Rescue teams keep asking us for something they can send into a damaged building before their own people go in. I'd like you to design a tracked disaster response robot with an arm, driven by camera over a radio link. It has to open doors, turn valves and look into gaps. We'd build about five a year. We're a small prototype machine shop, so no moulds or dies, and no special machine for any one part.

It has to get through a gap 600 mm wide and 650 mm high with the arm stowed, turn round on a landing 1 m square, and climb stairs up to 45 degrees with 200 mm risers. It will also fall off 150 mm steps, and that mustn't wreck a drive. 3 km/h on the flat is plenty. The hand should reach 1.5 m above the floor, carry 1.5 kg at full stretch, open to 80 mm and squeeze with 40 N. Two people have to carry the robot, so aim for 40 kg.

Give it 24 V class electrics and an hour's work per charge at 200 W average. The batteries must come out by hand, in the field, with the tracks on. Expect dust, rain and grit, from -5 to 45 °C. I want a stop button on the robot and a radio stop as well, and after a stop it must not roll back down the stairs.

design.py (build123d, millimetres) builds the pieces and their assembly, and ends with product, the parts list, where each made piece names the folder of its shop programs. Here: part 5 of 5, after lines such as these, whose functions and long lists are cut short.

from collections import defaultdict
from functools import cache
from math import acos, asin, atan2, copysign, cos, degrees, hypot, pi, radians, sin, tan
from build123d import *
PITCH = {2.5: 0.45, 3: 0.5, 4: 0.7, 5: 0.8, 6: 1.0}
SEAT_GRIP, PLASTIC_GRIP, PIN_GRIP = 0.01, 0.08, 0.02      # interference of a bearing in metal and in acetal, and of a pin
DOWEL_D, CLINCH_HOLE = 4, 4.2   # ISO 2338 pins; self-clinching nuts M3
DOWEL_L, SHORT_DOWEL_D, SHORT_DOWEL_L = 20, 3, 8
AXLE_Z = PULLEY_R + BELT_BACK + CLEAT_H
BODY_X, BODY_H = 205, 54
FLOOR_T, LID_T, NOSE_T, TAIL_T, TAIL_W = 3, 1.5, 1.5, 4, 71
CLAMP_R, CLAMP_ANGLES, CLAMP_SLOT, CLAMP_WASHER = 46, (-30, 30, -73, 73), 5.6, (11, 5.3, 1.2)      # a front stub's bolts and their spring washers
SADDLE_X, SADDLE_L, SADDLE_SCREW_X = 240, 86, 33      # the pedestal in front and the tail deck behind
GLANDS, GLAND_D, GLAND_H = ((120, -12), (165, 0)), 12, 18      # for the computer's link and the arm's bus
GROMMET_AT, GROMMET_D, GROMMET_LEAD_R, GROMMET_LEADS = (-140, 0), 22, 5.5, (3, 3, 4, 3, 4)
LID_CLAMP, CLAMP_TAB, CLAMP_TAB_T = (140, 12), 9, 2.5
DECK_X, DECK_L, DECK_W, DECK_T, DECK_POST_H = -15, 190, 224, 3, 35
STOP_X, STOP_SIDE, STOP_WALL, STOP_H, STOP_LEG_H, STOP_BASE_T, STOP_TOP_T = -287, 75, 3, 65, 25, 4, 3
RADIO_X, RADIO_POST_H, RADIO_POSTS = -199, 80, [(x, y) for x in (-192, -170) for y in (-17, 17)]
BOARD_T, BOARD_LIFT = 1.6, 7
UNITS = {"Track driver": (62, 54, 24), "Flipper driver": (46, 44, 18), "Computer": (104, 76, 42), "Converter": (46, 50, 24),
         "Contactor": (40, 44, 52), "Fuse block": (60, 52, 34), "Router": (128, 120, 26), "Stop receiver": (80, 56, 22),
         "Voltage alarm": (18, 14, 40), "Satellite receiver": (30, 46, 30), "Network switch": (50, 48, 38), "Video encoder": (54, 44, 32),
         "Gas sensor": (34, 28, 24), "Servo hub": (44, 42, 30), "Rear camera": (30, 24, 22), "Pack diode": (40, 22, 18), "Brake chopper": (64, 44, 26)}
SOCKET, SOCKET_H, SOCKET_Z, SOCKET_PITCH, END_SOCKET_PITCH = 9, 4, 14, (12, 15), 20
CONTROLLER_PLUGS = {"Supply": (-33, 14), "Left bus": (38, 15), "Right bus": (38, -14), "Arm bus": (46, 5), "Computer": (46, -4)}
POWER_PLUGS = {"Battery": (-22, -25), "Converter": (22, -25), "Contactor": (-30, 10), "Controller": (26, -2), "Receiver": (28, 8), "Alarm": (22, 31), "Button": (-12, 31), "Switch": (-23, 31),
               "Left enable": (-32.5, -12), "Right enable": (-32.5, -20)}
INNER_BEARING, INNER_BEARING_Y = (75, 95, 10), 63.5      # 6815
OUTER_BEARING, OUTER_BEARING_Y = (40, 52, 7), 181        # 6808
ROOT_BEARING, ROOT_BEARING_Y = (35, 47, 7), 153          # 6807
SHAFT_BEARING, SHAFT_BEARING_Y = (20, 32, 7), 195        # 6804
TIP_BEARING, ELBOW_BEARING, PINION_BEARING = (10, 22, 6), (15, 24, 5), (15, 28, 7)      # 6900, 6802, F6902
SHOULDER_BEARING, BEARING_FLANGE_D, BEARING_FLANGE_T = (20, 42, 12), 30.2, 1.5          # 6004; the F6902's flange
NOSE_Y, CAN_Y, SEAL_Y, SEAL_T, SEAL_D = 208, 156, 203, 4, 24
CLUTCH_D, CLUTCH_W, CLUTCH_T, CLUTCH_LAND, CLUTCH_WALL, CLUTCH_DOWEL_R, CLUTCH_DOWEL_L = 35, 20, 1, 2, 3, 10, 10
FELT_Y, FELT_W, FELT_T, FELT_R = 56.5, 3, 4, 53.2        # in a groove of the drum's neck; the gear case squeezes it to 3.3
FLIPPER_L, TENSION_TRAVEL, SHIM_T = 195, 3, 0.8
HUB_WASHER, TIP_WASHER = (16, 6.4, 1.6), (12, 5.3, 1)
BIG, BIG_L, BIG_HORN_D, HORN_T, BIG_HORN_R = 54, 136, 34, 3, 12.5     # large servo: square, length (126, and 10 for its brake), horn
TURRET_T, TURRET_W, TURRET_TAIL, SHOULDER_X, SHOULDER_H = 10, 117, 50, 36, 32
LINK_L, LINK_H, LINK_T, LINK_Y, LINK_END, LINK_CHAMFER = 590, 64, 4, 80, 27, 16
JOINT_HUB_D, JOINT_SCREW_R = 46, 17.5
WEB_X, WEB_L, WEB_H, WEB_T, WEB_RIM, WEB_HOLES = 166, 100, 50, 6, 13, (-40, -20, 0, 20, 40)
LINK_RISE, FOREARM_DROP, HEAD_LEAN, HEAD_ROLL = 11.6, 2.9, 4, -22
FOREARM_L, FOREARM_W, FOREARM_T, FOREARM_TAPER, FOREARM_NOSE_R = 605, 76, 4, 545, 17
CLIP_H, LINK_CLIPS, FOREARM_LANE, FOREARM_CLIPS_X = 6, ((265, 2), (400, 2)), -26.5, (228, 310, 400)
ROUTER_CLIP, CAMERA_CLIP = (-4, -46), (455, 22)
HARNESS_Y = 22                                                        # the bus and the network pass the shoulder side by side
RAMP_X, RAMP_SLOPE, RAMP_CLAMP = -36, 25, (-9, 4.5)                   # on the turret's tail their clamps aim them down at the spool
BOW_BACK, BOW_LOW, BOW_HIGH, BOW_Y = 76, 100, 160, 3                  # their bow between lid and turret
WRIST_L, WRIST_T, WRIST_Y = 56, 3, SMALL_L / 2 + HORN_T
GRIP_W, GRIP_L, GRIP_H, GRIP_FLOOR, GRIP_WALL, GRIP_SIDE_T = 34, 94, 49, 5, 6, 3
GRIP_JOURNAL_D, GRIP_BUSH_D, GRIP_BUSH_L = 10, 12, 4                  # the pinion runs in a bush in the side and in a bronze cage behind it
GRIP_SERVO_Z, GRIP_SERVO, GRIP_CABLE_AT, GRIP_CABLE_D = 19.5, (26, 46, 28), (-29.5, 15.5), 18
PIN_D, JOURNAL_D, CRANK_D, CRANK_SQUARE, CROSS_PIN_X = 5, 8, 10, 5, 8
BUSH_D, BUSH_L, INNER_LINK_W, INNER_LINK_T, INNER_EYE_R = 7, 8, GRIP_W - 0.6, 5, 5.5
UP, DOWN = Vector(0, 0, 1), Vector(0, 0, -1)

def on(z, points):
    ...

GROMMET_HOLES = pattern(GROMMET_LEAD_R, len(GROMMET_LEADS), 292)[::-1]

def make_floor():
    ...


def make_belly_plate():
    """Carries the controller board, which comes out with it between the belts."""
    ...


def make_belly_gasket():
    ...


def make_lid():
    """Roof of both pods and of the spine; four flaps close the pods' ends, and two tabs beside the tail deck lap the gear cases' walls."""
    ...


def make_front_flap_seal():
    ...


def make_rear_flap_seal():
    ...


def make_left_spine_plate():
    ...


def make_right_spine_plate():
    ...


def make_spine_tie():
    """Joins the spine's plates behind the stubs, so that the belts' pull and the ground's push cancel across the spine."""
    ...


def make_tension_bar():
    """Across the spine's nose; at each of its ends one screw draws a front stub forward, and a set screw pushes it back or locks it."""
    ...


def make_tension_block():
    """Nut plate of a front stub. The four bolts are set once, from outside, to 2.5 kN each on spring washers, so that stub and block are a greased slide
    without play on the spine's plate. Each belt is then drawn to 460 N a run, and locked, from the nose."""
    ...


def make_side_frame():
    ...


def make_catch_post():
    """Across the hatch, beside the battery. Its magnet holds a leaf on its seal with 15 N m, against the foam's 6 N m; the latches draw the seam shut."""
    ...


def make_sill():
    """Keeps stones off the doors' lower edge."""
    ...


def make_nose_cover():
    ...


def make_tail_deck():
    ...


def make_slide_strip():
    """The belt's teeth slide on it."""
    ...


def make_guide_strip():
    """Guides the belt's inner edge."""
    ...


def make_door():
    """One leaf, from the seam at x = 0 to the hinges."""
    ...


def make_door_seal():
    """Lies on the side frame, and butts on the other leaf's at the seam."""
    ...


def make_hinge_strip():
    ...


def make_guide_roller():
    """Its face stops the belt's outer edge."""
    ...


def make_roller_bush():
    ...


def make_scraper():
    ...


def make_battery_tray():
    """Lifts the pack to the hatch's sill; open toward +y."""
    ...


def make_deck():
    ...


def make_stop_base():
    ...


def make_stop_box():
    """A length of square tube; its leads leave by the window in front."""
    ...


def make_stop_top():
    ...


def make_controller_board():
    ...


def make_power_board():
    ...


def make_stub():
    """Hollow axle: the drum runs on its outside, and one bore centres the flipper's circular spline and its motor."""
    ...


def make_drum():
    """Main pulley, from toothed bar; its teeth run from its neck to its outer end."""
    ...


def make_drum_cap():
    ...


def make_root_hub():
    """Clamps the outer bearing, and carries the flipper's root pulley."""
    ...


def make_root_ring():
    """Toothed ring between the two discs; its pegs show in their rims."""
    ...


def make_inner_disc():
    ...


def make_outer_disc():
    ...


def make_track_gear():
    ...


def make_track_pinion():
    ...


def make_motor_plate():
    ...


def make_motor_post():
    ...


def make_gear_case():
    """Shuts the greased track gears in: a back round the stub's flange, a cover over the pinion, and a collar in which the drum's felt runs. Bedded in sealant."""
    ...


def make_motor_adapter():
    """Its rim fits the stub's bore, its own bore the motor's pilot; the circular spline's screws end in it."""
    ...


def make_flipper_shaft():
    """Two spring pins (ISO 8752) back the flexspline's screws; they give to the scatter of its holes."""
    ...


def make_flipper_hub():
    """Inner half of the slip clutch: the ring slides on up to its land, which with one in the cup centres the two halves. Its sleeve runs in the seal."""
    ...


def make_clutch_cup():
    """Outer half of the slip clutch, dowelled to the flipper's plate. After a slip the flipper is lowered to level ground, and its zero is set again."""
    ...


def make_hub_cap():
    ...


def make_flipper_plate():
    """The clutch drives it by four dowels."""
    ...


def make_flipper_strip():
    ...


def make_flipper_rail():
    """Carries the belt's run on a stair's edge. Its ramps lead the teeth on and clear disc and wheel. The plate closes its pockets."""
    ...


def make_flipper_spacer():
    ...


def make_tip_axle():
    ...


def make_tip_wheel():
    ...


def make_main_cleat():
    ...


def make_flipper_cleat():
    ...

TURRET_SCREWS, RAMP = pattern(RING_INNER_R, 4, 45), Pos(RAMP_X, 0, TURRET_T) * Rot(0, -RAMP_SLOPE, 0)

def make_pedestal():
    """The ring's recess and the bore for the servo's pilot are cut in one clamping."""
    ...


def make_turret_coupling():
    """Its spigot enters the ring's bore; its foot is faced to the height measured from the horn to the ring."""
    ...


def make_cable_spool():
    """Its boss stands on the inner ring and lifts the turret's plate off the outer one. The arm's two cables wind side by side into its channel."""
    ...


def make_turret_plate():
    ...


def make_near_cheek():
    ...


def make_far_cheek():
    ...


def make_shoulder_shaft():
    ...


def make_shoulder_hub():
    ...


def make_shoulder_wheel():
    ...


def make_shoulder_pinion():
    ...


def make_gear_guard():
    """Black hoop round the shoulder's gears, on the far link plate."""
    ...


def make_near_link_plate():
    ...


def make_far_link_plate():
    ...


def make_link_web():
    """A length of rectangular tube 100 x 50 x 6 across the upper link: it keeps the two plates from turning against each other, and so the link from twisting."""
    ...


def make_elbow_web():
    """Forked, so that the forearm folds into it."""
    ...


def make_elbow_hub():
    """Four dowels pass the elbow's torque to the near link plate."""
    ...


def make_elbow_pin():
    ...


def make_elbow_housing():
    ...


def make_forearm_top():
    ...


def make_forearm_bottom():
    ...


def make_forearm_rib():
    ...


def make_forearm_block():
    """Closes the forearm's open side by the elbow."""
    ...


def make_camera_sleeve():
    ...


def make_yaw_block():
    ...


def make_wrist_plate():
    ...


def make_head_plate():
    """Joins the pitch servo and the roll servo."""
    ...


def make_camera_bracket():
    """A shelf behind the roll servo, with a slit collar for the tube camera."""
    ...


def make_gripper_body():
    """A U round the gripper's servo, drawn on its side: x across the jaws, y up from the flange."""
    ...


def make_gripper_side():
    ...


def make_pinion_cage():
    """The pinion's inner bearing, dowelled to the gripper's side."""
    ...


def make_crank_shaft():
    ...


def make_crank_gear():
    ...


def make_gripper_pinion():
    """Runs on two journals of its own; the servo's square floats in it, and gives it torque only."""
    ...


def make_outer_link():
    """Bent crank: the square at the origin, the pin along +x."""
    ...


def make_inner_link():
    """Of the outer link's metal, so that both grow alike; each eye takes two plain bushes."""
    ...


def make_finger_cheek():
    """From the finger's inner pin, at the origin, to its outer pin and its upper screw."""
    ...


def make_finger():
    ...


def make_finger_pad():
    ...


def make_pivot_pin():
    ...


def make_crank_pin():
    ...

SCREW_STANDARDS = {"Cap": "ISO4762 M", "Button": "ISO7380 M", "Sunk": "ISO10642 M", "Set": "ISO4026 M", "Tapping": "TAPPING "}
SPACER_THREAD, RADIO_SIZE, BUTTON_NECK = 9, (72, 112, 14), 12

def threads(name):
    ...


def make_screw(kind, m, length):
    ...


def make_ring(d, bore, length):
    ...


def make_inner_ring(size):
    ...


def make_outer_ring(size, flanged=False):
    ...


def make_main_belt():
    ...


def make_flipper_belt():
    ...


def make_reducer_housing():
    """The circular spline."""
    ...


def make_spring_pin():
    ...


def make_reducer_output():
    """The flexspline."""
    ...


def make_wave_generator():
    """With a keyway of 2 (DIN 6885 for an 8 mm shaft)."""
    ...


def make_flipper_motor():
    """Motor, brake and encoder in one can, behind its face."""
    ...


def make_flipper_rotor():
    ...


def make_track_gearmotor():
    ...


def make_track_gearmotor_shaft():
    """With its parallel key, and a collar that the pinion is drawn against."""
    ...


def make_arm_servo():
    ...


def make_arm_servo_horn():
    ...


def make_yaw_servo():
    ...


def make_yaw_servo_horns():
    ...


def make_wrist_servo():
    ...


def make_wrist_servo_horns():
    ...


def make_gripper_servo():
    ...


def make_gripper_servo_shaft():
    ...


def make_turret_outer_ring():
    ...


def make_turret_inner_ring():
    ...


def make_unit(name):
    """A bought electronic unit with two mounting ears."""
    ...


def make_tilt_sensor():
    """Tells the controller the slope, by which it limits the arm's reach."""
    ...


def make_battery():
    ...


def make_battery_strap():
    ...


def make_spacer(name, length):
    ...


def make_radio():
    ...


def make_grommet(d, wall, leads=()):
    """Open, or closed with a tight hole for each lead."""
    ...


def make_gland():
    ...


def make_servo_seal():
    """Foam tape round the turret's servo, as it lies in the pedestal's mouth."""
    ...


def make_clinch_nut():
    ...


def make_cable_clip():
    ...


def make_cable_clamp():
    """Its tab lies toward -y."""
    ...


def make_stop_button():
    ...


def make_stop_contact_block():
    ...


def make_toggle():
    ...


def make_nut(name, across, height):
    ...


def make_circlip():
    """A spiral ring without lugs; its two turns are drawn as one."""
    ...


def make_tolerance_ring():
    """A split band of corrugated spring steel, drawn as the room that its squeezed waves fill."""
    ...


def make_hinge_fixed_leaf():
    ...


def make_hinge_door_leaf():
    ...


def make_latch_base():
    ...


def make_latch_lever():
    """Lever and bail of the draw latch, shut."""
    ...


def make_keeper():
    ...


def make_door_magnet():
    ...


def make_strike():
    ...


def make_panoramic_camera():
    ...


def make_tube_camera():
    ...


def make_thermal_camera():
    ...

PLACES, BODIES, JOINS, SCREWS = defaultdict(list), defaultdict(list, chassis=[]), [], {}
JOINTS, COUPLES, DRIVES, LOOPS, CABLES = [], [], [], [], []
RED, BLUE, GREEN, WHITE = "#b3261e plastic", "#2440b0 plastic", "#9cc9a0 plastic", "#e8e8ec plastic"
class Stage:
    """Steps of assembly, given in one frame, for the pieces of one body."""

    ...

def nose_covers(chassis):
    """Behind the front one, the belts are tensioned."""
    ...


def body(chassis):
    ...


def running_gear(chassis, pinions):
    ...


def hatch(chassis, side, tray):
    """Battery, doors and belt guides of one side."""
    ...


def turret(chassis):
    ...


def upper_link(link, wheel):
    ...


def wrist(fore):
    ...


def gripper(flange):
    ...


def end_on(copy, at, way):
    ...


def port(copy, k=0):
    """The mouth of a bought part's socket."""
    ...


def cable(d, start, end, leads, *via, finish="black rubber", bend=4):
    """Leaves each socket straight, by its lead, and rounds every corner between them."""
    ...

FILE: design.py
def chassis_wiring(chassis):
    def level(d, start, end, z, *via, **more):
        """Between two sockets that look up, at that height over the axles."""
        cable(d, start, end, [AXLE_Z + z - socket[1].Z for socket in (start, end)], *chassis.via(*on(z, via)), **more)

    controller, power = ({name: end_on(copy, (*at, BOARD_T), UP) for name, at in plugs.items()} for copy, plugs in (("Controller board-1", CONTROLLER_PLUGS), ("Power board-1", POWER_PLUGS)))
    fuses, via = [port("Fuse block-1", k) for k in range(12)], chassis.via
    for k in (1, 2):
        level(7, port(f"Battery-{k}"), port(f"Pack diode-{k}", k - 1), 47, finish=RED)
    level(7, port("Pack diode-1", 1), fuses[7], 32.5, (97, 42), finish=RED)
    level(7, port("Pack diode-2"), fuses[8], 20, finish=RED)
    level(9, fuses[9], port("Contactor-1"), 36, (112, 104), (-70, 100), finish=RED)
    level(5, fuses[11], port("Brake chopper-1"), 10, (165, 45), (100, 6), finish=RED)
    level(4, fuses[10], power["Battery"], 2, finish=RED)
    for side, row, (track, rear, front), (front_motor, rear_motor), hand in ((-1, 0, (1, 1, 2), (1, 3), "Right"), (1, 4, (2, 3, 4), (2, 4), "Left")):
        motor, track, rear, front = f"Track gearmotor-{track}", f"Track driver-{track}", f"Flipper driver-{rear}", f"Flipper driver-{front}"
        gate = lambda x: [(x, -48)] * (side < 0)
        level(4, fuses[row], port(front, 1), 0, finish=RED)
        level(4, fuses[row + 1], port(rear, 1), 7, *gate(115), finish=RED)
        level(6, fuses[row + 2], port(track, 1), 15, *gate(130), finish=RED)
        level(3, controller[hand + " bus"], port(front, 3), -12, (88, side * 18), finish=BLUE)
        level(3, power[hand + " enable"], port(front, 5), -20, *[(108, 70), (108, -57)] * (side < 0), finish=WHITE)
        for k, finish in ((2, BLUE), (4, WHITE)):
            level(3, port(front, k), port(rear, k + 1), -20, finish=finish)
            level(3, port(rear, k), port(track, k + 1), -14, finish=finish)
        cable(6, port(track), port(motor), (68, 26))
        cable(5, port(rear), port(f"Flipper motor-{rear_motor}"), (26, 30), *via((-25, side * 14, -6)))
        cable(5, port(front), port(f"Flipper motor-{front_motor}"), (22, 29), *via((110, side * 12, -10), (165, side * 14, -50.5), (296, side * 14, -50.5)))
    level(4, power["Converter"], port("Converter-1"), 30, (100, 70), (80, -45), (-80, -96), finish=RED)
    level(3, power["Contactor"], port("Contactor-1", 1), 26, (90, 160), (-80, 160))
    level(3, power["Controller"], controller["Supply"], 20, (192, 48), (150, 40), (135, 20), (0, 20), finish=WHITE)
    level(4, port("Converter-1", 1), port("Computer-1"), 38, (-85, -104), (100, -104), finish=RED)
    level(3, controller["Computer"], port("Computer-1", 1), 21, (70, -13), (100, -70), finish=BLUE)
    cable(6, fuses[3], port("Arm servo-1", 0), (46, 28), *via((181, 15, 30)), finish=RED)
    cable(3, controller["Arm bus"], port("Arm servo-1", 2), (26, 20), *via((150, -4, -24)), finish=BLUE)
    holes = [(GROMMET_AT[0] + x, GROMMET_AT[1] + y) for x, y in GROMMET_HOLES]
    for k, (plug, start, lead, *over) in enumerate((("Button", port("Stop contact block-1"), 50, (-185, -4, 122)), ("Switch", port("Power switch-1"), 22, (-190, 4, 111)),
                                                    ("Alarm", port("Voltage alarm-1"), 14, (-198, -8, 114)), ("Receiver", port("Stop receiver-1"), 50, (-128, 20, 106)))):
        x, y = holes[k]
        cable(GROMMET_LEADS[k], start, power[plug], (lead, 75 - 4 * k), *via(*over, (x, y, 104), (x, y, 29.6 - 4 * k), (65, y, 29.6 - 4 * k), (95 + 6 * k, 90, 29.6 - 4 * k)), finish=(WHITE, RED)[k % 2])
    cable(GROMMET_LEADS[4], port("Converter-1", 2), port("Router-1", 3), (36, 36), *via((-90, -60, 10), (-85, -12, 10), (*holes[4], 10), (*holes[4], 108)))
    clip = BODY_H + LID_T + DECK_POST_H + DECK_T + UNITS["Router"][2] + CLIP_H
    cable(6, port("Computer-1", 2), port("Router-1", 0), (32, 34), *via((*GLANDS[0], 24), (*GLANDS[0], 96), (66, -40, 142), (32, ROUTER_CLIP[1], clip), (-112, ROUTER_CLIP[1], clip)))
    cable(5, port("Router-1", 2), port("Radio-1"), (40, 18), *via((-128, -22, 128)), bend=8)
    cable(4, port("Router-1", 1), port("Satellite receiver-1"), (62, 30), *via((-140, -45, 150)), finish=WHITE, bend=8)
    cable(4, port("Router-1", 4), port("Rear camera-1"), (30, 60), *via((-150, -11, 103)), bend=8)


def arm_wiring(chassis, table, link, fore):
    """The servo bus and the network, laced together from the lid's gland to the turret's clamps, stand in one stiff bow of 250 mm over the spine. The turret swings it
    round its spool, over the cleats and under the shoulder. They then wind half a turn round the shoulder's shaft and the elbow's hubs, and loop to the head."""
    wrist_at, head = fore.at(Pos(FOREARM_L, 0, 0), "wrist"), fore.at(Pos(FOREARM_L + WRIST_L, 0, 0) * Rot(0, HEAD_LEAN - FOREARM_DROP, 0), "head")
    wrap, lane, clips = JOINT_HUB_D / 2 + 3.5, LINK_Y - CLIP_H, [(LINK_CLIPS[0][0] - 28, LINK_CLIPS[0][1]), (LINK_CLIPS[1][0] + 25, LINK_CLIPS[1][1])]
    elbow = lambda y: [*link.via(*on(y, clips), (LINK_L - 56, -10, y), (LINK_L - 26, -wrap, y), (LINK_L + wrap, -wrap, y)), *fore.via((-wrap, y, wrap + 2))]
    on_lid, on_turret, on_web = BODY_H + LID_T + CLIP_H, TURRET_T + CLIP_H, WEB_H / 2 + CLIP_H

    def bow(side):
        gland, pair, clamp, y = GLANDS[1][0], side * BOW_Y, side * RAMP_CLAMP[1], side * HARNESS_Y
        return [*chassis.via((gland, BOW_Y + pair, BOW_LOW), (BOW_BACK, pair, BOW_LOW), (BOW_BACK, pair, BOW_HIGH)),
                *table.at(RAMP).via((-36, clamp, CLIP_H), (CLIP_H * tan(radians(RAMP_SLOPE / 2)), clamp, CLIP_H)),
                *table.via((0, y, on_turret), (SHOULDER_X + wrap, y, on_turret)), *link.via((-wrap, on_web, y))]

    cable(6, port("Arm servo-1", 1), port("Arm servo-2", 0), (SADDLE_X - BIG / 2 - SOCKET_H - GLANDS[1][0], 76), *bow(-1), *link.via((175, on_web, -HARNESS_Y)))
    cable(6, port("Arm servo-2", 2), port("Arm servo-3", 0), (50, 44), *link.via((208, -1, -58)), *elbow(-lane), *fore.via((75, -lane, 19)), bend=4.4)
    cable(5, port("Router-1", 5), port("Network switch-1", 1), (30, 30), *chassis.via((94, LID_CLAMP[1], 76), *on(on_lid, [(118, LID_CLAMP[1]), (GLANDS[1][0], LID_CLAMP[1])])),
          *bow(1), *link.via((150, on_web, HARNESS_Y), (185, 4, 44)), *elbow(lane + 0.5), *fore.via((52, lane + 0.5, 21), (52, 12, 0)))
    cable(6, port("Arm servo-3", 2), port("Servo hub-1", 0), (28, 25), *fore.via(*on(CLIP_H - BIG / 2, [(68, FOREARM_LANE), (425, FOREARM_LANE)])), bend=8)
    cable(4, port("Network switch-1", 2), port("Video encoder-1", 2), (36, 38), finish=BLUE)
    cable(3, port("Gas sensor-1"), port("Servo hub-1", 1), (0.1, 30), *fore.via((368, 30, -13), (394, 30, -13)), bend=3.3)
    cable(5, port("Panoramic camera-1"), port("Network switch-1", 0), (30, 22), *fore.via((103, 5, 48), (135, 10, 86), (181, 40, 80), (172, 72, 19), (156, 8, 19), (113, -8, 19), (113, -8, -13)), finish=WHITE, bend=6)
    cable(3, port("Servo hub-1", 3), port("Yaw servo-1", 0), (14, 45), *fore.via((FOREARM_L - 75, 75, -18)), *wrist_at.via((-35, 80, -8)))
    cable(3, port("Yaw servo-1", 1), port("Wrist servo-2", 1), (32, 30), *wrist_at.via((25, -53, 0), (72, -53, -4), (76, -53, 22)), finish=GREEN)
    cable(3, port("Wrist servo-2", 0), port("Wrist servo-1", 0), (10, 10), bend=3.3)
    grip = Stage(PLACES["Gripper side"][0], "gripper")
    cable(4, port("Gripper servo-1"), port("Wrist servo-2", 2), (18, 25), *grip.via((*GRIP_CABLE_AT, 45)), *head.via((86, 8, 112), (84, 52, 40), (36, 68, 32)), bend=9)
    for k, (camera, lead, side, *loop) in enumerate((("Thermal camera-1", 35, -1, (-135, -5, 55)), ("Tube camera-1", 22, 1))):
        slack = [(FOREARM_L - 40, side * 20, 42), (FOREARM_L + 5, side * 66, 50), (FOREARM_L + 80, side * 66, 50)]
        back = [(FOREARM_L + 80, side * 66), (FOREARM_L - 45, side * 66), (FOREARM_L - 85, side * CAMERA_CLIP[1]), (350, side * CAMERA_CLIP[1])]
        cable(4 - k, port(camera), port("Video encoder-1", k), (lead, 16), *head.via(*loop), *fore.via(*slack[k:], *on(BIG / 2 - CLIP_H, back)), bend=7)

def lay_out():
    chassis = Stage(Pos(0, 0, AXLE_Z), "chassis")
    pinions, trays = body(chassis)
    running_gear(chassis, pinions)
    table, link, wheel = turret(chassis)
    nose_covers(chassis)
    fore = upper_link(link, wheel)
    flange = wrist(fore)
    tool = gripper(flange)
    for side, tray in zip((-1, 1), trays):
        hatch(chassis, side, tray)
    chassis_wiring(chassis)
    arm_wiring(chassis, table, link, fore)
    return chassis.steps, tool


def copies(name, shape):
    return [place * shape for place in PLACES[name]]


def screws(kind, m, length):
    return copies(next(name for name, size in SCREWS.items() if size == (kind, m, length)), make_screw(kind, m, length))


ALUMINIUM, SHEET, ZICRAL, ACETAL, STEEL, STAINLESS = "aluminium 6061-T6", "aluminium 5052-H32", "aluminium 7075-T6", "acetal (POM)", "alloy steel 42CrMo4", "stainless steel 303"
CASE_STEEL = "case-hardening steel 16MnCr5"
ORANGE, PALE, BLACK, BARE = "#d9451f paint", "#c9c9b2 paint", "#1c1c20 paint", "aluminium"
WHITE_PLASTIC, BLACK_PLASTIC, ANODISED = "#eef0f4 plastic", "#1c1c20 plastic", "#1c1c20 anodised"
MADE = {
    "Floor": (SHEET, ANODISED), "Lid": (SHEET, ANODISED), "Side frame": (ALUMINIUM, ANODISED), "Nose cover": (SHEET, ANODISED), "Tail deck": (ALUMINIUM, BARE),
    "Left spine plate": (ALUMINIUM, ANODISED), "Right spine plate": (ALUMINIUM, ANODISED), "Spine tie": (ALUMINIUM, BARE), "Tension bar": (ALUMINIUM, BARE), "Tension block": (ALUMINIUM, BARE),
    "Belly plate": (SHEET, ANODISED), "Sill": (ALUMINIUM, ANODISED), "Catch post": (ALUMINIUM, BARE), **dict.fromkeys(("Belly gasket", "Door seal", "Front flap seal", "Rear flap seal"), ("foam", "black rubber")),
    "Slide strip": (ACETAL, BLACK_PLASTIC), "Guide strip": (ACETAL, BLACK_PLASTIC), "Door": (SHEET, PALE), "Hinge strip": (SHEET, PALE),
    "Guide roller": (ACETAL, WHITE_PLASTIC), "Roller bush": (STAINLESS, "stainless steel"), "Scraper": (SHEET, BARE), "Battery tray": ("PA12", BLACK_PLASTIC),
    "Deck": (SHEET, ANODISED), "Stop base": (ALUMINIUM, BARE), "Stop box": (ALUMINIUM, BARE), "Stop top": (ALUMINIUM, "#d8cf72 paint"),
    "Controller board": ("FR4", "green plastic"), "Power board": ("FR4", "green plastic"),
    "Stub": (ALUMINIUM, BARE), "Drum": (ALUMINIUM, ANODISED), "Drum cap": (ALUMINIUM, ORANGE), "Root hub": (ALUMINIUM, BARE), "Root ring": (ACETAL, WHITE_PLASTIC),
    "Inner disc": (ZICRAL, ORANGE), "Outer disc": (ZICRAL, ORANGE), "Track gear": (STEEL, "blackened steel"), "Track pinion": (STEEL, "blackened steel"),
    "Motor plate": (ALUMINIUM, BARE), "Motor post": (ALUMINIUM, BARE), "Gear case": ("PA12", BLACK_PLASTIC), "Motor adapter": (ALUMINIUM, BARE),
    "Flipper shaft": (STEEL, "blackened steel"), "Flipper hub": (ZICRAL, ANODISED), "Clutch cup": (STEEL, "blackened steel"), "Hub cap": ("stainless steel 304", "stainless steel"),
    "Flipper plate": (ZICRAL, ORANGE), "Flipper strip": (ZICRAL, ORANGE), "Flipper rail": (ALUMINIUM, "#a9adb5 anodised"), "Flipper spacer": (ALUMINIUM, BARE),
    "Tip axle": (STAINLESS, "stainless steel"), "Tip wheel": (ACETAL, WHITE_PLASTIC), "Main cleat": ("TPU", "black rubber"), "Flipper cleat": ("TPU", "black rubber"),
    "Pedestal": (ALUMINIUM, BARE), "Turret coupling": (ALUMINIUM, BARE), "Cable spool": (ALUMINIUM, BARE), "Turret plate": (ALUMINIUM, ANODISED), "Near cheek": (ALUMINIUM, ANODISED), "Far cheek": (ALUMINIUM, ANODISED),
    "Shoulder shaft": (ZICRAL, ANODISED), "Shoulder hub": (ZICRAL, ANODISED), "Shoulder wheel": (STEEL, "blackened steel"), "Shoulder pinion": (STEEL, "blackened steel"),
    "Gear guard": ("PA12", BLACK_PLASTIC), "Near link plate": (ALUMINIUM, BARE), "Far link plate": (ALUMINIUM, BARE), "Link web": (ALUMINIUM, BARE),
    "Elbow web": (ALUMINIUM, BARE), "Elbow hub": (ALUMINIUM, BARE), "Elbow pin": (ZICRAL, BARE), "Elbow housing": (ALUMINIUM, BARE),
    "Forearm top": (ALUMINIUM, BARE), "Forearm bottom": (ALUMINIUM, BARE), "Forearm rib": (ALUMINIUM, BARE), "Forearm block": (ALUMINIUM, BARE), "Camera sleeve": ("PA12", BLACK_PLASTIC),
    "Yaw block": (ACETAL, BLACK_PLASTIC), "Wrist plate": (ALUMINIUM, BARE), "Head plate": (ALUMINIUM, BARE), "Camera bracket": ("PA12", BLACK_PLASTIC),
    "Gripper body": (ALUMINIUM, ANODISED), "Gripper side": (ALUMINIUM, ANODISED), "Crank shaft": (STEEL, "blackened steel"), "Crank gear": (CASE_STEEL, "blackened steel"),
    "Gripper pinion": (CASE_STEEL, "blackened steel"), "Pinion cage": ("phosphor bronze", "bronze"), "Outer link": (ZICRAL, BARE), "Inner link": (ALUMINIUM, ANODISED), "Finger cheek": (ZICRAL, BARE),
    "Finger": (ALUMINIUM, ANODISED), "Finger pad": ("rubber NR", "black rubber"), "Pivot pin": (STAINLESS, "stainless steel"), "Crank pin": (STAINLESS, "stainless steel"),
}
REDUCER = "strain wave reducer component set, size 20, 160:1, 70 x 33.5, with Oldham hub, 40 N m rated, 92 N m peak, 147 N m in a shock"
MOTOR = "brushless motor 24 V 120 W, 0.35 N m, 1 N m peak, with power-off brake and absolute multi-turn encoder"
GEARMOTOR = "flat brushless geared motor 24 V 330 W, 60 mm two-stage gearhead 32:1, 15 N m, 49 N m peak, with power-off brake and encoder"
ARM_SERVO = "bus servo actuator 24 V 200 W, 54 x 54 x 136, cycloidal 500:1, 40 N m rated, 44.7 N m peak, with power-off brake and absolute encoder, RS-485"
YAW_SERVO, WRIST_SERVO = (f"bus servo 24 V 30 W, {case}, 300:1, 8 N m rated, 12 N m peak, with power-off brake, idler and absolute encoder, RS-485" for case in ("flat case", "square case"))
GRIP_SERVO_NAME = "bus servo 24 V 15 W, 350:1, 3.3 N m rated, 4 N m peak, with absolute encoder, RS-485"
SAFE_STOP = "with brake output, and a hard-wired enable input for safe torque off and safe brake control"
TURRET_RING, HINGE, LATCH = "crossed roller bearing 25 x 80 x 12 with mounting holes, sealed", "butt hinge 26 x 21, stainless", "over-centre draw latch 55 x 14, stainless"
# what it is sold as, its look, and its grams
BOUGHT = {
    "Main belt": ("timing belt T10-1480, 150 wide, polyurethane with steel cords", "black rubber", 1010), "Flipper belt": ("timing belt T10-800, 25 wide, polyurethane with steel cords and nylon-faced teeth", "black rubber", 94),
    "Reducer housing": (REDUCER, "steel", 105), "Reducer output": (REDUCER, "steel", 29), "Wave generator": (REDUCER, "steel", 143),
    "Flipper motor": (MOTOR, BLACK, 480), "Flipper rotor": (MOTOR, "steel", 22), "Track gearmotor": (GEARMOTOR, BLACK, 1500), "Track gearmotor shaft": (GEARMOTOR, "steel", 60),
    "Arm servo": (ARM_SERVO, BLACK, 920), "Arm servo horn": (ARM_SERVO, BARE, 60), "Yaw servo": (YAW_SERVO, BLACK, 220), "Yaw servo horns": (YAW_SERVO, BARE, 25),
    "Wrist servo": (WRIST_SERVO, BLACK, 320), "Wrist servo horns": (WRIST_SERVO, BARE, 35), "Gripper servo": (GRIP_SERVO_NAME, BLACK, 76), "Gripper servo shaft": (GRIP_SERVO_NAME, "steel", 7),
    "Turret outer ring": (TURRET_RING, "steel", 265), "Turret inner ring": (TURRET_RING, "steel", 130),
    "6815 inner ring": ("ball bearing 6815-2RS C4, 75 x 95 x 10", "steel", 55), "6815 outer ring": ("ball bearing 6815-2RS C4, 75 x 95 x 10", "steel", 90),
    "6808 inner ring": ("ball bearing 6808-2RS C4, 40 x 52 x 7", "steel", 12), "6808 outer ring": ("ball bearing 6808-2RS C4, 40 x 52 x 7", "steel", 21),
    "6807 inner ring": ("ball bearing 6807-2RS, 35 x 47 x 7", "steel", 11), "6807 outer ring": ("ball bearing 6807-2RS, 35 x 47 x 7", "steel", 18),
    "6902 inner ring": ("flanged ball bearing F6902-2RS, 15 x 28 x 7", "steel", 6), "6902 outer ring": ("flanged ball bearing F6902-2RS, 15 x 28 x 7", "steel", 12),
    "Link bush": ("plain bush 5 x 7 x 8, bronze with PTFE lining", "bronze", 1.2), "Felt seal": ("oiled felt strip 3 x 4", "grey fabric", 1.4), "Servo seal": ("self-adhesive foam tape 6 x 2", "black rubber", 0.5),
    "Pinion bush": ("plain bush 10 x 12 x 4, bronze with PTFE lining", "bronze", 1.1), "Clamp washer": ("conical spring washer DIN 6908 for M5, captive on its screw", "blackened steel", 0.7),
    "Tolerance ring": ("split tolerance ring 35 x 20, stainless spring steel, slips at 110 N m", "stainless steel", 7), "Clutch dowel": ("hardened dowel pin ISO 8734, 4 x 10", "steel", 1),
    "Spring pin": ("slotted spring pin ISO 8752, 3 x 8", "steel", 0.3),
    "Hub washer": ("washer 6.4 x 16 x 1.6", "stainless steel", 2.1), "Tip washer": ("washer 5.3 x 12 x 1", "stainless steel", 0.7),
    "Door magnet": ("neodymium channel magnet 50 x 13.5 x 5 with two countersunk holes, 180 N", "nickel", 22), "Strike": ("strike plate 50 x 15 x 2 for a magnetic catch, zinc-plated steel", "steel", 12),
    "Cable gland": ("cable gland M12 x 1.5 for 3 to 6.5 mm, IP68", "nickel", 12), "Gland nut": ("lock nut M12 x 1.5", "nickel", 3), "Cable clamp": ("rubber-lined cable clamp for 5 to 6 mm, screwed", BLACK_PLASTIC, 2),
    "Shaft seal": ("shaft seal 24 x 32 x 4, rubber NBR", "black rubber", 3), "Circlip": ("spiral circlip without lugs for a DIN 471 groove, 40 x 1.75", "blackened steel", 6), "Shim": ("shim washer 10 x 13 x 0.8", "steel", 0.4),
    "Pinion washer": ("mudguard washer 4.3 x 20 x 1", "steel", 2.3), "Board spacer": ("nylon spacer 3.2 x 6 x 7", WHITE_PLASTIC, 0.2), "Grommet": ("sealing rubber grommet for five cables, for a 22 mm hole", "black rubber", 2),
    "Small grommet": ("rubber grommet for an 18 mm hole", "black rubber", 1), "Cable clip": ("self-adhesive nylon cable clamp for 6 mm", BLACK_PLASTIC, 0.6),
    "Deck spacer": ("hex spacer M4 x 35, female", BARE, 4), "Stop leg": ("hex spacer M4 x 25, female", BARE, 3), "Stop tie": ("hex spacer M4 x 65, female", BARE, 7), "Radio post": ("hex spacer M4 x 80, female", BARE, 9),
    "Hinge fixed leaf": (HINGE, "stainless steel", 4), "Hinge door leaf": (HINGE, "stainless steel", 3), "Latch base": (LATCH, "stainless steel", 5), "Latch lever": (LATCH, "stainless steel", 9), "Keeper": ("keeper for a draw latch, stainless", "stainless steel", 3),
    "Battery": ("lithium battery pack 6S 22.2 V 7 Ah, 60 A, 120 A for 10 s, with fuse, protection and thermistor", "#24408f plastic", 1000), "Battery strap": ("hook and loop strap, 20 wide", "black fabric", 9),
    "Track driver": ("brushless motor driver 24 V 25 A, 60 A peak, CAN, " + SAFE_STOP, BARE, 130), "Flipper driver": ("brushless motor driver 24 V 8 A, 20 A peak, CAN, " + SAFE_STOP, BARE, 55),
    "Computer": ("fanless computer 12 V 25 W", BLACK, 450), "Converter": ("DC-DC converter 24 V to 12 V 8 A", BARE, 110), "Contactor": ("contactor 100 A, 250 A for a minute, coil 24 V 0.15 A", BLACK_PLASTIC, 190),
    "Fuse block": ("fuse block 150 A with main fuse, ten branch fuses and negative bus", BLACK_PLASTIC, 150), "Router": ("Ethernet router 12 V 6 W with power over Ethernet", BLACK_PLASTIC, 260),
    "Stop receiver": ("radio emergency stop receiver 24 V 2 W with safety relay", BLACK_PLASTIC, 90), "Voltage alarm": ("battery voltage alarm 24 V 0.5 W", BLACK_PLASTIC, 12),
    "Radio": ("5 GHz radio with panel aerial 12 V 6 W", "#dedbd0 plastic", 130), "Rear camera": ("wide-angle network camera 12 V 2 W", BLACK_PLASTIC, 25), "Satellite receiver": ("satellite position receiver 12 V 1 W, Ethernet", BLACK_PLASTIC, 45),
    "Pack diode": ("ideal diode module 30 V 60 A, 150 A peak", BARE, 30), "Brake chopper": ("brake chopper with resistor, clamps at 26 V, 50 W, 500 W peak", BARE, 130),
    "Network switch": ("Ethernet switch 12 V 2 W with power over Ethernet", "#1d2433 plastic", 70), "Video encoder": ("video encoder 12 V 3 W with two camera supplies", WHITE_PLASTIC, 60), "Gas sensor": ("carbon dioxide sensor 24 V 0.5 W, RS-485", BLACK_PLASTIC, 20),
    "Servo hub": ("RS-485 hub 24 V 0.5 W with repeater and outputs fused at 5 A", WHITE_PLASTIC, 35), "Panoramic camera": ("panoramic network camera 12 V 3 W", BLACK_PLASTIC, 130), "Tube camera": ("tube camera with LED lamp 12 V 3 W", "#7d828c paint", 60),
    "Thermal camera": ("thermal camera 12 V 1 W", "#d5dae6 plastic", 30), "Stop button": ("emergency stop button, 22 mm, 40 mm mushroom head", "#ee4a24 plastic", 35),
    "Stop contact block": ("normally closed contact block 24 V 3 A with ring nut", "#b5522d plastic", 30),
    "Power switch": ("toggle switch 24 V 3 A with M6 bush", "stainless steel", 6), "Switch nut": ("panel nut M6, 2 thick", "stainless steel", 0.4),
    "Tilt sensor": ("tilt sensor chip, two axes, 90 degrees each way, for soldering", BLACK_PLASTIC, 0.4),
}
STANDARD = {"Washer": "ISO7089 M3", "Cross pin": "ISO2338 3x16", "Dowel": "ISO2338 4x20", "Short dowel": "ISO2338 3x8", "Clinch nut": "CLINCH M3",
            **{f"{size} {ring} ring": "BEARING " + size for size in ("6004", "6802", "6804", "6900") for ring in ("inner", "outer")}}
STUDS = {"Power switch": (6, 5, -STOP_TOP_T), "Cable gland": (GLAND_D, 0, -7), "Stop button": (22, 0, 2 - STOP_TOP_T - BUTTON_NECK)}


def piece_list():
    pieces = {name: {"folder": name.lower().replace(" ", "_"), "material": material, "finish": finish} for name, (material, finish) in MADE.items()}
    pieces |= {name: {"bought": sold, "finish": finish, "grams": grams, "threads": threads(name)} for name, (sold, finish, grams) in BOUGHT.items()}
    pieces |= {name: {"bought": sold} for name, sold in STANDARD.items()}
    pieces |= {name: {"bought": f"{SCREW_STANDARDS[kind]}{m}x{length}", "finish": "stainless steel"} for name, (kind, m, length) in SCREWS.items()}
    for name in ("Cap screw M3x35", "Cap screw M5x10"):      # the reducers' screws
        pieces[name]["finish"] = "blackened steel"
    for name, (m, start, end) in STUDS.items():
        pieces[name]["threads"].append({"male": True, "d": m, "pitch": PITCH.get(m, 1.5), "from": [0, 0, start], "to": [0, 0, end]})
    for name, material in (("Main belt", "TPU"), ("Flipper belt", "TPU"), ("Shaft seal", "rubber NBR"), ("Grommet", "rubber EPDM"), ("Small grommet", "rubber EPDM"), ("Battery strap", "fabric"),
                           ("Felt seal", "felt"), ("Servo seal", "foam")):
        pieces[name]["material"] = material
    return pieces


if __name__ == "__main__":
    order, tool = lay_out()
    assembly = Compound(children=[
        *copies("Floor", make_floor()),  # Floor
        *copies("Left spine plate", make_left_spine_plate()),  # Left spine plate
        *copies("Right spine plate", make_right_spine_plate()),  # Right spine plate
        *copies("Tension bar", make_tension_bar()),  # Tension bar
        *copies("Tension block", make_tension_block()),  # Tension block
        *copies("Spine tie", make_spine_tie()),  # Spine tie
        *copies("Motor post", make_motor_post()),  # Motor post
        *copies("Gear case", make_gear_case()),  # Gear case
        *copies("Motor plate", make_motor_plate()),  # Motor plate
        *copies("Track pinion", make_track_pinion()),  # Track pinion
        *copies("Belly plate", make_belly_plate()),  # Belly plate
        *copies("Belly gasket", make_belly_gasket()),  # Belly gasket
        *copies("Controller board", make_controller_board()),  # Controller board
        *copies("Power board", make_power_board()),  # Power board
        *copies("Battery tray", make_battery_tray()),  # Battery tray
        *copies("Side frame", make_side_frame()),  # Side frame
        *copies("Catch post", make_catch_post()),  # Catch post
        *copies("Guide strip", make_guide_strip()),  # Guide strip
        *copies("Slide strip", make_slide_strip()),  # Slide strip
        *copies("Nose cover", make_nose_cover()),  # Nose cover
        *copies("Tail deck", make_tail_deck()),  # Tail deck
        *copies("Stop base", make_stop_base()),  # Stop base
        *copies("Stop box", make_stop_box()),  # Stop box
        *copies("Stop top", make_stop_top()),  # Stop top
        *copies("Lid", make_lid()),  # Lid
        *copies("Front flap seal", make_front_flap_seal()),  # Front flap seal
        *copies("Rear flap seal", make_rear_flap_seal()),  # Rear flap seal
        *copies("Deck", make_deck()),  # Deck
        *copies("Flipper shaft", make_flipper_shaft()),  # Flipper shaft
        *copies("Motor adapter", make_motor_adapter()),  # Motor adapter
        *copies("Stub", make_stub()),  # Stub
        *copies("Drum", make_drum()),  # Drum
        *copies("Track gear", make_track_gear()),  # Track gear
        *copies("Main cleat", make_main_cleat()),  # Main cleat
        *copies("Drum cap", make_drum_cap()),  # Drum cap
        *copies("Root hub", make_root_hub()),  # Root hub
        *copies("Root ring", make_root_ring()),  # Root ring
        *copies("Inner disc", make_inner_disc()),  # Inner disc
        *copies("Outer disc", make_outer_disc()),  # Outer disc
        *copies("Flipper plate", make_flipper_plate()),  # Flipper plate
        *copies("Flipper hub", make_flipper_hub()),  # Flipper hub
        *copies("Clutch cup", make_clutch_cup()),  # Clutch cup
        *copies("Hub cap", make_hub_cap()),  # Hub cap
        *copies("Flipper rail", make_flipper_rail()),  # Flipper rail
        *copies("Tip wheel", make_tip_wheel()),  # Tip wheel
        *copies("Tip axle", make_tip_axle()),  # Tip axle
        *copies("Flipper strip", make_flipper_strip()),  # Flipper strip
        *copies("Flipper spacer", make_flipper_spacer()),  # Flipper spacer
        *copies("Flipper cleat", make_flipper_cleat()),  # Flipper cleat
        *copies("Pedestal", make_pedestal()),  # Pedestal
        *copies("Turret coupling", make_turret_coupling()),  # Turret coupling
        *copies("Cable spool", make_cable_spool()),  # Cable spool
        *copies("Turret plate", make_turret_plate()),  # Turret plate
        *copies("Near cheek", make_near_cheek()),  # Near cheek
        *copies("Far cheek", make_far_cheek()),  # Far cheek
        *copies("Shoulder shaft", make_shoulder_shaft()),  # Shoulder shaft
        *copies("Shoulder wheel", make_shoulder_wheel()),  # Shoulder wheel
        *copies("Shoulder hub", make_shoulder_hub()),  # Shoulder hub
        *copies("Near link plate", make_near_link_plate()),  # Near link plate
        *copies("Shoulder pinion", make_shoulder_pinion()),  # Shoulder pinion
        *copies("Link web", make_link_web()),  # Link web
        *copies("Elbow web", make_elbow_web()),  # Elbow web
        *copies("Forearm bottom", make_forearm_bottom()),  # Forearm bottom
        *copies("Forearm rib", make_forearm_rib()),  # Forearm rib
        *copies("Forearm block", make_forearm_block()),  # Forearm block
        *copies("Forearm top", make_forearm_top()),  # Forearm top
        *copies("Camera sleeve", make_camera_sleeve()),  # Camera sleeve
        *copies("Elbow hub", make_elbow_hub()),  # Elbow hub
        *copies("Elbow pin", make_elbow_pin()),  # Elbow pin
        *copies("Far link plate", make_far_link_plate()),  # Far link plate
        *copies("Gear guard", make_gear_guard()),  # Gear guard
        *copies("Elbow housing", make_elbow_housing()),  # Elbow housing
        *copies("Head plate", make_head_plate()),  # Head plate
        *copies("Camera bracket", make_camera_bracket()),  # Camera bracket
        *copies("Yaw block", make_yaw_block()),  # Yaw block
        *copies("Wrist plate", make_wrist_plate()),  # Wrist plate
        *copies("Gripper body", make_gripper_body()),  # Gripper body
        *copies("Gripper side", make_gripper_side()),  # Gripper side
        *copies("Pinion cage", make_pinion_cage()),  # Pinion cage
        *copies("Gripper pinion", make_gripper_pinion()),  # Gripper pinion
        *copies("Crank shaft", make_crank_shaft()),  # Crank shaft
        *copies("Crank gear", make_crank_gear()),  # Crank gear
        *copies("Pivot pin", make_pivot_pin()),  # Pivot pin
        *copies("Inner link", make_inner_link()),  # Inner link
        *copies("Finger", make_finger()),  # Finger
        *copies("Finger pad", make_finger_pad()),  # Finger pad
        *copies("Finger cheek", make_finger_cheek()),  # Finger cheek
        *copies("Crank pin", make_crank_pin()),  # Crank pin
        *copies("Outer link", make_outer_link()),  # Outer link
        *copies("Hinge strip", make_hinge_strip()),  # Hinge strip
        *copies("Door", make_door()),  # Door
        *copies("Door seal", make_door_seal()),  # Door seal
        *copies("Sill", make_sill()),  # Sill
        *copies("Roller bush", make_roller_bush()),  # Roller bush
        *copies("Guide roller", make_guide_roller()),  # Guide roller
        *copies("Scraper", make_scraper()),  # Scraper
        *copies("Track gearmotor", make_track_gearmotor()),  # Track gearmotor
        *copies("Track gearmotor shaft", make_track_gearmotor_shaft()),  # Track gearmotor shaft
        *copies("Pinion washer", make_ring(20, 4.3, 1)),  # Pinion washer
        *copies("Track driver", make_unit("Track driver")),  # Track driver
        *copies("Flipper driver", make_unit("Flipper driver")),  # Flipper driver
        *copies("Computer", make_unit("Computer")),  # Computer
        *copies("Converter", make_unit("Converter")),  # Converter
        *copies("Contactor", make_unit("Contactor")),  # Contactor
        *copies("Fuse block", make_unit("Fuse block")),  # Fuse block
        *copies("Board spacer", make_ring(6, 3.2, BOARD_LIFT)),  # Board spacer
        *copies("Tilt sensor", make_tilt_sensor()),  # Tilt sensor
        *copies("Stop leg", make_spacer("Stop leg", STOP_LEG_H)),  # Stop leg
        *copies("Voltage alarm", make_unit("Voltage alarm")),  # Voltage alarm
        *copies("Stop tie", make_spacer("Stop tie", STOP_H)),  # Stop tie
        *copies("Stop button", make_stop_button()),  # Stop button
        *copies("Stop contact block", make_stop_contact_block()),  # Stop contact block
        *copies("Power switch", make_toggle()),  # Power switch
        *copies("Switch nut", make_nut("Switch nut", 8, 2)),  # Switch nut
        *copies("Cable gland", make_gland()),  # Cable gland
        *copies("Gland nut", make_nut("Gland nut", 15, 4)),  # Gland nut
        *copies("Clinch nut", make_clinch_nut()),  # Clinch nut
        *copies("Grommet", make_grommet(GROMMET_D, LID_T, GROMMET_LEADS)),  # Grommet
        *copies("Deck spacer", make_spacer("Deck spacer", DECK_POST_H)),  # Deck spacer
        *copies("Radio", make_radio()),  # Radio
        *copies("Radio post", make_spacer("Radio post", RADIO_POST_H)),  # Radio post
        *copies("Rear camera", make_unit("Rear camera")),  # Rear camera
        *copies("Satellite receiver", make_unit("Satellite receiver")),  # Satellite receiver
        *copies("Pack diode", make_unit("Pack diode")),  # Pack diode
        *copies("Brake chopper", make_unit("Brake chopper")),  # Brake chopper
        *copies("Cable clip", make_cable_clip()),  # Cable clip
        *copies("Cable clamp", make_cable_clamp()),  # Cable clamp
        *copies("Servo seal", make_servo_seal()),  # Servo seal
        *copies("Router", make_unit("Router")),  # Router
        *copies("Stop receiver", make_unit("Stop receiver")),  # Stop receiver
        *copies("Reducer housing", make_reducer_housing()),  # Reducer housing
        *copies("Reducer output", make_reducer_output()),  # Reducer output
        *copies("Wave generator", make_wave_generator()),  # Wave generator
        *copies("Flipper motor", make_flipper_motor()),  # Flipper motor
        *copies("Flipper rotor", make_flipper_rotor()),  # Flipper rotor
        *copies("6804 inner ring", make_inner_ring(SHAFT_BEARING)),  # 6804 inner ring
        *copies("6804 outer ring", make_outer_ring(SHAFT_BEARING)),  # 6804 outer ring
        *copies("6807 inner ring", make_inner_ring(ROOT_BEARING)),  # 6807 inner ring
        *copies("6807 outer ring", make_outer_ring(ROOT_BEARING)),  # 6807 outer ring
        *copies("Shaft seal", make_ring(SHAFT_BEARING[1], SEAL_D, SEAL_T)),  # Shaft seal
        *copies("Felt seal", make_ring(2 * (FELT_R + FELT_T), 2 * FELT_R, FELT_W)),  # Felt seal
        *copies("Clamp washer", make_ring(*CLAMP_WASHER)),  # Clamp washer
        *copies("6815 inner ring", make_inner_ring(INNER_BEARING)),  # 6815 inner ring
        *copies("6815 outer ring", make_outer_ring(INNER_BEARING)),  # 6815 outer ring
        *copies("Main belt", make_main_belt()),  # Main belt
        *copies("6808 inner ring", make_inner_ring(OUTER_BEARING)),  # 6808 inner ring
        *copies("6808 outer ring", make_outer_ring(OUTER_BEARING)),  # 6808 outer ring
        *copies("Circlip", make_circlip()),  # Circlip
        *copies("Tolerance ring", make_tolerance_ring()),  # Tolerance ring
        *copies("Clutch dowel", make_ring(DOWEL_D, 0, CLUTCH_DOWEL_L)),  # Clutch dowel
        *copies("Spring pin", make_spring_pin()),  # Spring pin
        *copies("Hub washer", make_ring(*HUB_WASHER)),  # Hub washer
        *copies("Tip washer", make_ring(*TIP_WASHER)),  # Tip washer
        *copies("6900 inner ring", make_inner_ring(TIP_BEARING)),  # 6900 inner ring
        *copies("6900 outer ring", make_outer_ring(TIP_BEARING)),  # 6900 outer ring
        *copies("Shim", make_ring(13, TIP_BEARING[0], SHIM_T)),  # Shim
        *copies("Flipper belt", make_flipper_belt()),  # Flipper belt
        *copies("Arm servo", make_arm_servo()),  # Arm servo
        *copies("Arm servo horn", make_arm_servo_horn()),  # Arm servo horn
        *copies("Turret outer ring", make_turret_outer_ring()),  # Turret outer ring
        *copies("Turret inner ring", make_turret_inner_ring()),  # Turret inner ring
        *copies("6004 inner ring", make_inner_ring(SHOULDER_BEARING)),  # 6004 inner ring
        *copies("6004 outer ring", make_outer_ring(SHOULDER_BEARING)),  # 6004 outer ring
        *copies("Dowel", make_ring(DOWEL_D, 0, DOWEL_L)),  # Dowel
        *copies("Short dowel", make_ring(SHORT_DOWEL_D, 0, SHORT_DOWEL_L)),  # Short dowel
        *copies("Link bush", make_ring(BUSH_D + PIN_GRIP, PIN_D, BUSH_L)),  # Link bush
        *copies("Pinion bush", make_ring(GRIP_BUSH_D + PIN_GRIP, GRIP_JOURNAL_D, GRIP_BUSH_L)),  # Pinion bush
        *copies("Yaw servo", make_yaw_servo()),  # Yaw servo
        *copies("Yaw servo horns", make_yaw_servo_horns()),  # Yaw servo horns
        *copies("Network switch", make_unit("Network switch")),  # Network switch
        *copies("Video encoder", make_unit("Video encoder")),  # Video encoder
        *copies("Gas sensor", make_unit("Gas sensor")),  # Gas sensor
        *copies("Servo hub", make_unit("Servo hub")),  # Servo hub
        *copies("Panoramic camera", make_panoramic_camera()),  # Panoramic camera
        *copies("6902 inner ring", make_inner_ring(PINION_BEARING)),  # 6902 inner ring
        *copies("6902 outer ring", make_outer_ring(PINION_BEARING, True)),  # 6902 outer ring
        *copies("6802 inner ring", make_inner_ring(ELBOW_BEARING)),  # 6802 inner ring
        *copies("6802 outer ring", make_outer_ring(ELBOW_BEARING)),  # 6802 outer ring
        *copies("Wrist servo", make_wrist_servo()),  # Wrist servo
        *copies("Wrist servo horns", make_wrist_servo_horns()),  # Wrist servo horns
        *copies("Tube camera", make_tube_camera()),  # Tube camera
        *copies("Thermal camera", make_thermal_camera()),  # Thermal camera
        *copies("Gripper servo", make_gripper_servo()),  # Gripper servo
        *copies("Gripper servo shaft", make_gripper_servo_shaft()),  # Gripper servo shaft
        *copies("Cross pin", make_ring(3, 0, 16)),  # Cross pin
        *copies("Small grommet", make_grommet(GRIP_CABLE_D, GRIP_SIDE_T)),  # Small grommet
        *copies("Washer", make_ring(7, 3.2, 0.5)),  # Washer
        *copies("Battery", make_battery()),  # Battery
        *copies("Battery strap", make_battery_strap()),  # Battery strap
        *copies("Hinge fixed leaf", make_hinge_fixed_leaf()),  # Hinge fixed leaf
        *copies("Hinge door leaf", make_hinge_door_leaf()),  # Hinge door leaf
        *copies("Keeper", make_keeper()),  # Keeper
        *copies("Door magnet", make_door_magnet()),  # Door magnet
        *copies("Strike", make_strike()),  # Strike
        *copies("Latch base", make_latch_base()),  # Latch base
        *copies("Latch lever", make_latch_lever()),  # Latch lever
        *screws("Button", 3, 5),  # Button screw M3x5
        *screws("Button", 3, 6),  # Button screw M3x6
        *screws("Button", 3, 8),  # Button screw M3x8
        *screws("Button", 3, 10),  # Button screw M3x10
        *screws("Button", 3, 12),  # Button screw M3x12
        *screws("Button", 3, 16),  # Button screw M3x16
        *screws("Button", 4, 8),  # Button screw M4x8
        *screws("Button", 4, 10),  # Button screw M4x10
        *screws("Button", 4, 12),  # Button screw M4x12
        *screws("Button", 4, 16),  # Button screw M4x16
        *screws("Button", 5, 10),  # Button screw M5x10
        *screws("Button", 5, 12),  # Button screw M5x12
        *screws("Button", 5, 25),  # Button screw M5x25
        *screws("Button", 6, 12),  # Button screw M6x12
        *screws("Cap", 3, 12),  # Cap screw M3x12
        *screws("Cap", 3, 16),  # Cap screw M3x16
        *screws("Cap", 3, 35),  # Cap screw M3x35
        *screws("Cap", 4, 10),  # Cap screw M4x10
        *screws("Cap", 4, 12),  # Cap screw M4x12
        *screws("Cap", 4, 14),  # Cap screw M4x14
        *screws("Cap", 4, 16),  # Cap screw M4x16
        *screws("Cap", 4, 20),  # Cap screw M4x20
        *screws("Cap", 4, 25),  # Cap screw M4x25
        *screws("Cap", 4, 30),  # Cap screw M4x30
        *screws("Cap", 4, 50),  # Cap screw M4x50
        *screws("Cap", 5, 10),  # Cap screw M5x10
        *screws("Cap", 5, 25),  # Cap screw M5x25
        *screws("Cap", 5, 30),  # Cap screw M5x30
        *screws("Cap", 5, 35),  # Cap screw M5x35
        *screws("Set", 5, 12),  # Set screw M5x12
        *screws("Sunk", 2.5, 8),  # Sunk screw M2.5x8
        *screws("Sunk", 3, 6),  # Sunk screw M3x6
        *screws("Sunk", 3, 8),  # Sunk screw M3x8
        *screws("Sunk", 3, 10),  # Sunk screw M3x10
        *screws("Sunk", 3, 12),  # Sunk screw M3x12
        *screws("Sunk", 3, 20),  # Sunk screw M3x20
        *screws("Sunk", 3, 35),  # Sunk screw M3x35
        *screws("Sunk", 4, 10),  # Sunk screw M4x10
        *screws("Sunk", 4, 12),  # Sunk screw M4x12
        *screws("Sunk", 4, 16),  # Sunk screw M4x16
        *screws("Sunk", 4, 20),  # Sunk screw M4x20
        *screws("Sunk", 5, 12),  # Sunk screw M5x12
        *screws("Sunk", 6, 12),  # Sunk screw M6x12
        *screws("Tapping", 2.9, 13),  # Tapping screw 2.9x13
        *screws("Tapping", 2.9, 16),  # Tapping screw 2.9x16
    ])
    product = {
        "name": "Tracked rescue robot with four flippers and a folding arm",
        "yearly": 5,
        "pieces": piece_list(),
        "bodies": BODIES,
        "joins": JOINS,
        "joints": JOINTS,
        "couples": COUPLES,
        "loops": LOOPS,
        "drives": DRIVES,
        "tools": [tool],
        # The dowels' holes are reamed through both pieces, screwed together, and then eased in the one that comes off; the two stay a pair.
        "tolerances": {"together": [["Clutch cup", "Flipper plate"], ["Elbow hub", "Near link plate"], ["Drum", "Track gear"], ["Pinion cage", "Gripper side"],
                                    ["Far cheek", "Shoulder wheel"], ["Turret plate", "Near cheek"], ["Turret plate", "Far cheek"]]},
        # Rails: 22.2 V from two fused packs, each behind an ideal diode, 60 A each and 120 A for 10 s (2 x 6 mm2); 125 A main fuse. All power cores are insulated with PTFE.
        # Motor rail: from the fuse block through the contactor and back (2 x 10 mm2) to its slow branch fuses: 40 A to each track driver (16 A rated, 51 A peak, 2 x 4 mm2),
        # 15 A to each flipper driver (17 A peak, 2 x 1 mm2), 30 A to the bus of the arm's seven servos (35 A peak, 2 x 2.5 mm2; the hub fuses wrist and gripper at 5 A),
        # and 20 A to the brake chopper, which takes what the motors give back. All peaks at once are 205 A. All 13 drives hang on this rail.
        # Logic rail: 24 V 5 A, the only branch ahead of the contactor (10 A slow), to the power board, switched by the toggle; with it off, every rail is dead.
        # 12 V 8 A from the converter to the computer and the router, which feeds the radio,
        # the satellite receiver, the rear camera and the forearm's switch over Ethernet. 5 V 0.5 A from the power board to the controller board. Both boards are lacquered.
        # Enable line: 24 V 0.1 A from the stop chain, by a cable a side from the power board through the enable inputs of two flipper drivers and a track driver.
        # Each track and flipper motor has one cable from its driver, with its phases, brake, Hall sensors and encoder; the drivers hang on one CAN bus,
        # with the controller in its middle and a terminator in each track driver. Each of these cables is drawn as one round sheath
        # The arm's seven servos hold their own drivers and encoders, all but the gripper's also brakes. They are chained on an RS-485 pair: turret, shoulder, elbow,
        # hub, yaw, roll, pitch and gripper. The gas sensor hangs on the hub, the head's cameras on the video encoder, the panoramic camera on the switch.
        # The stop button and the radio stop's relay lie in series with a self-holding relay, which feeds the contactor's coil and the enable line. Either drops both:
        # the six drivers cut torque and brake current by wire, even while the tracks feed the rail downhill; the rail is drained, and the arm's brakes close.
        # The gripper goes slack, and can be opened by hand.
        # Only the operator's reset pulls the relay in again. A second relay then charges the rail through 2.2 ohm and a resettable fuse, and the controller,
        # which measures it, closes the contactor at 90%, or gives up after 0.2 s.
        "cables": CABLES,
        "order": order,
        "show": [{"move": {"right track": 360, "left track": 360, "front right flipper": 45, "front left flipper": 45, "rear right flipper": 40, "rear left flipper": 52}, "seconds": 1.2},
                 {"move": {"shoulder": 95, "elbow": 95, "wrist pitch": -88, "front right flipper": -18, "front left flipper": -18, "rear right flipper": -12, "rear left flipper": 0}, "seconds": 1.6},
                 {"move": {"turret": 35, "shoulder": 125, "elbow": 100, "wrist yaw": -35, "grip": 15}, "seconds": 1},
                 {"move": {"grip": -25}, "seconds": 0.5},
                 {"move": {"wrist roll": 150}, "seconds": 0.7},
                 {"move": {"turret": -30, "shoulder": 70, "elbow": 80, "wrist yaw": 0, "wrist pitch": -70}, "seconds": 1.2}],
        "spec": {"grams": 40000, "volts": 24, "watts": 200, "run_hours": 1,
                 "loads": [{"joint": each["joint"], "newton_metres": each["rated"]} for each in DRIVES]},
    }
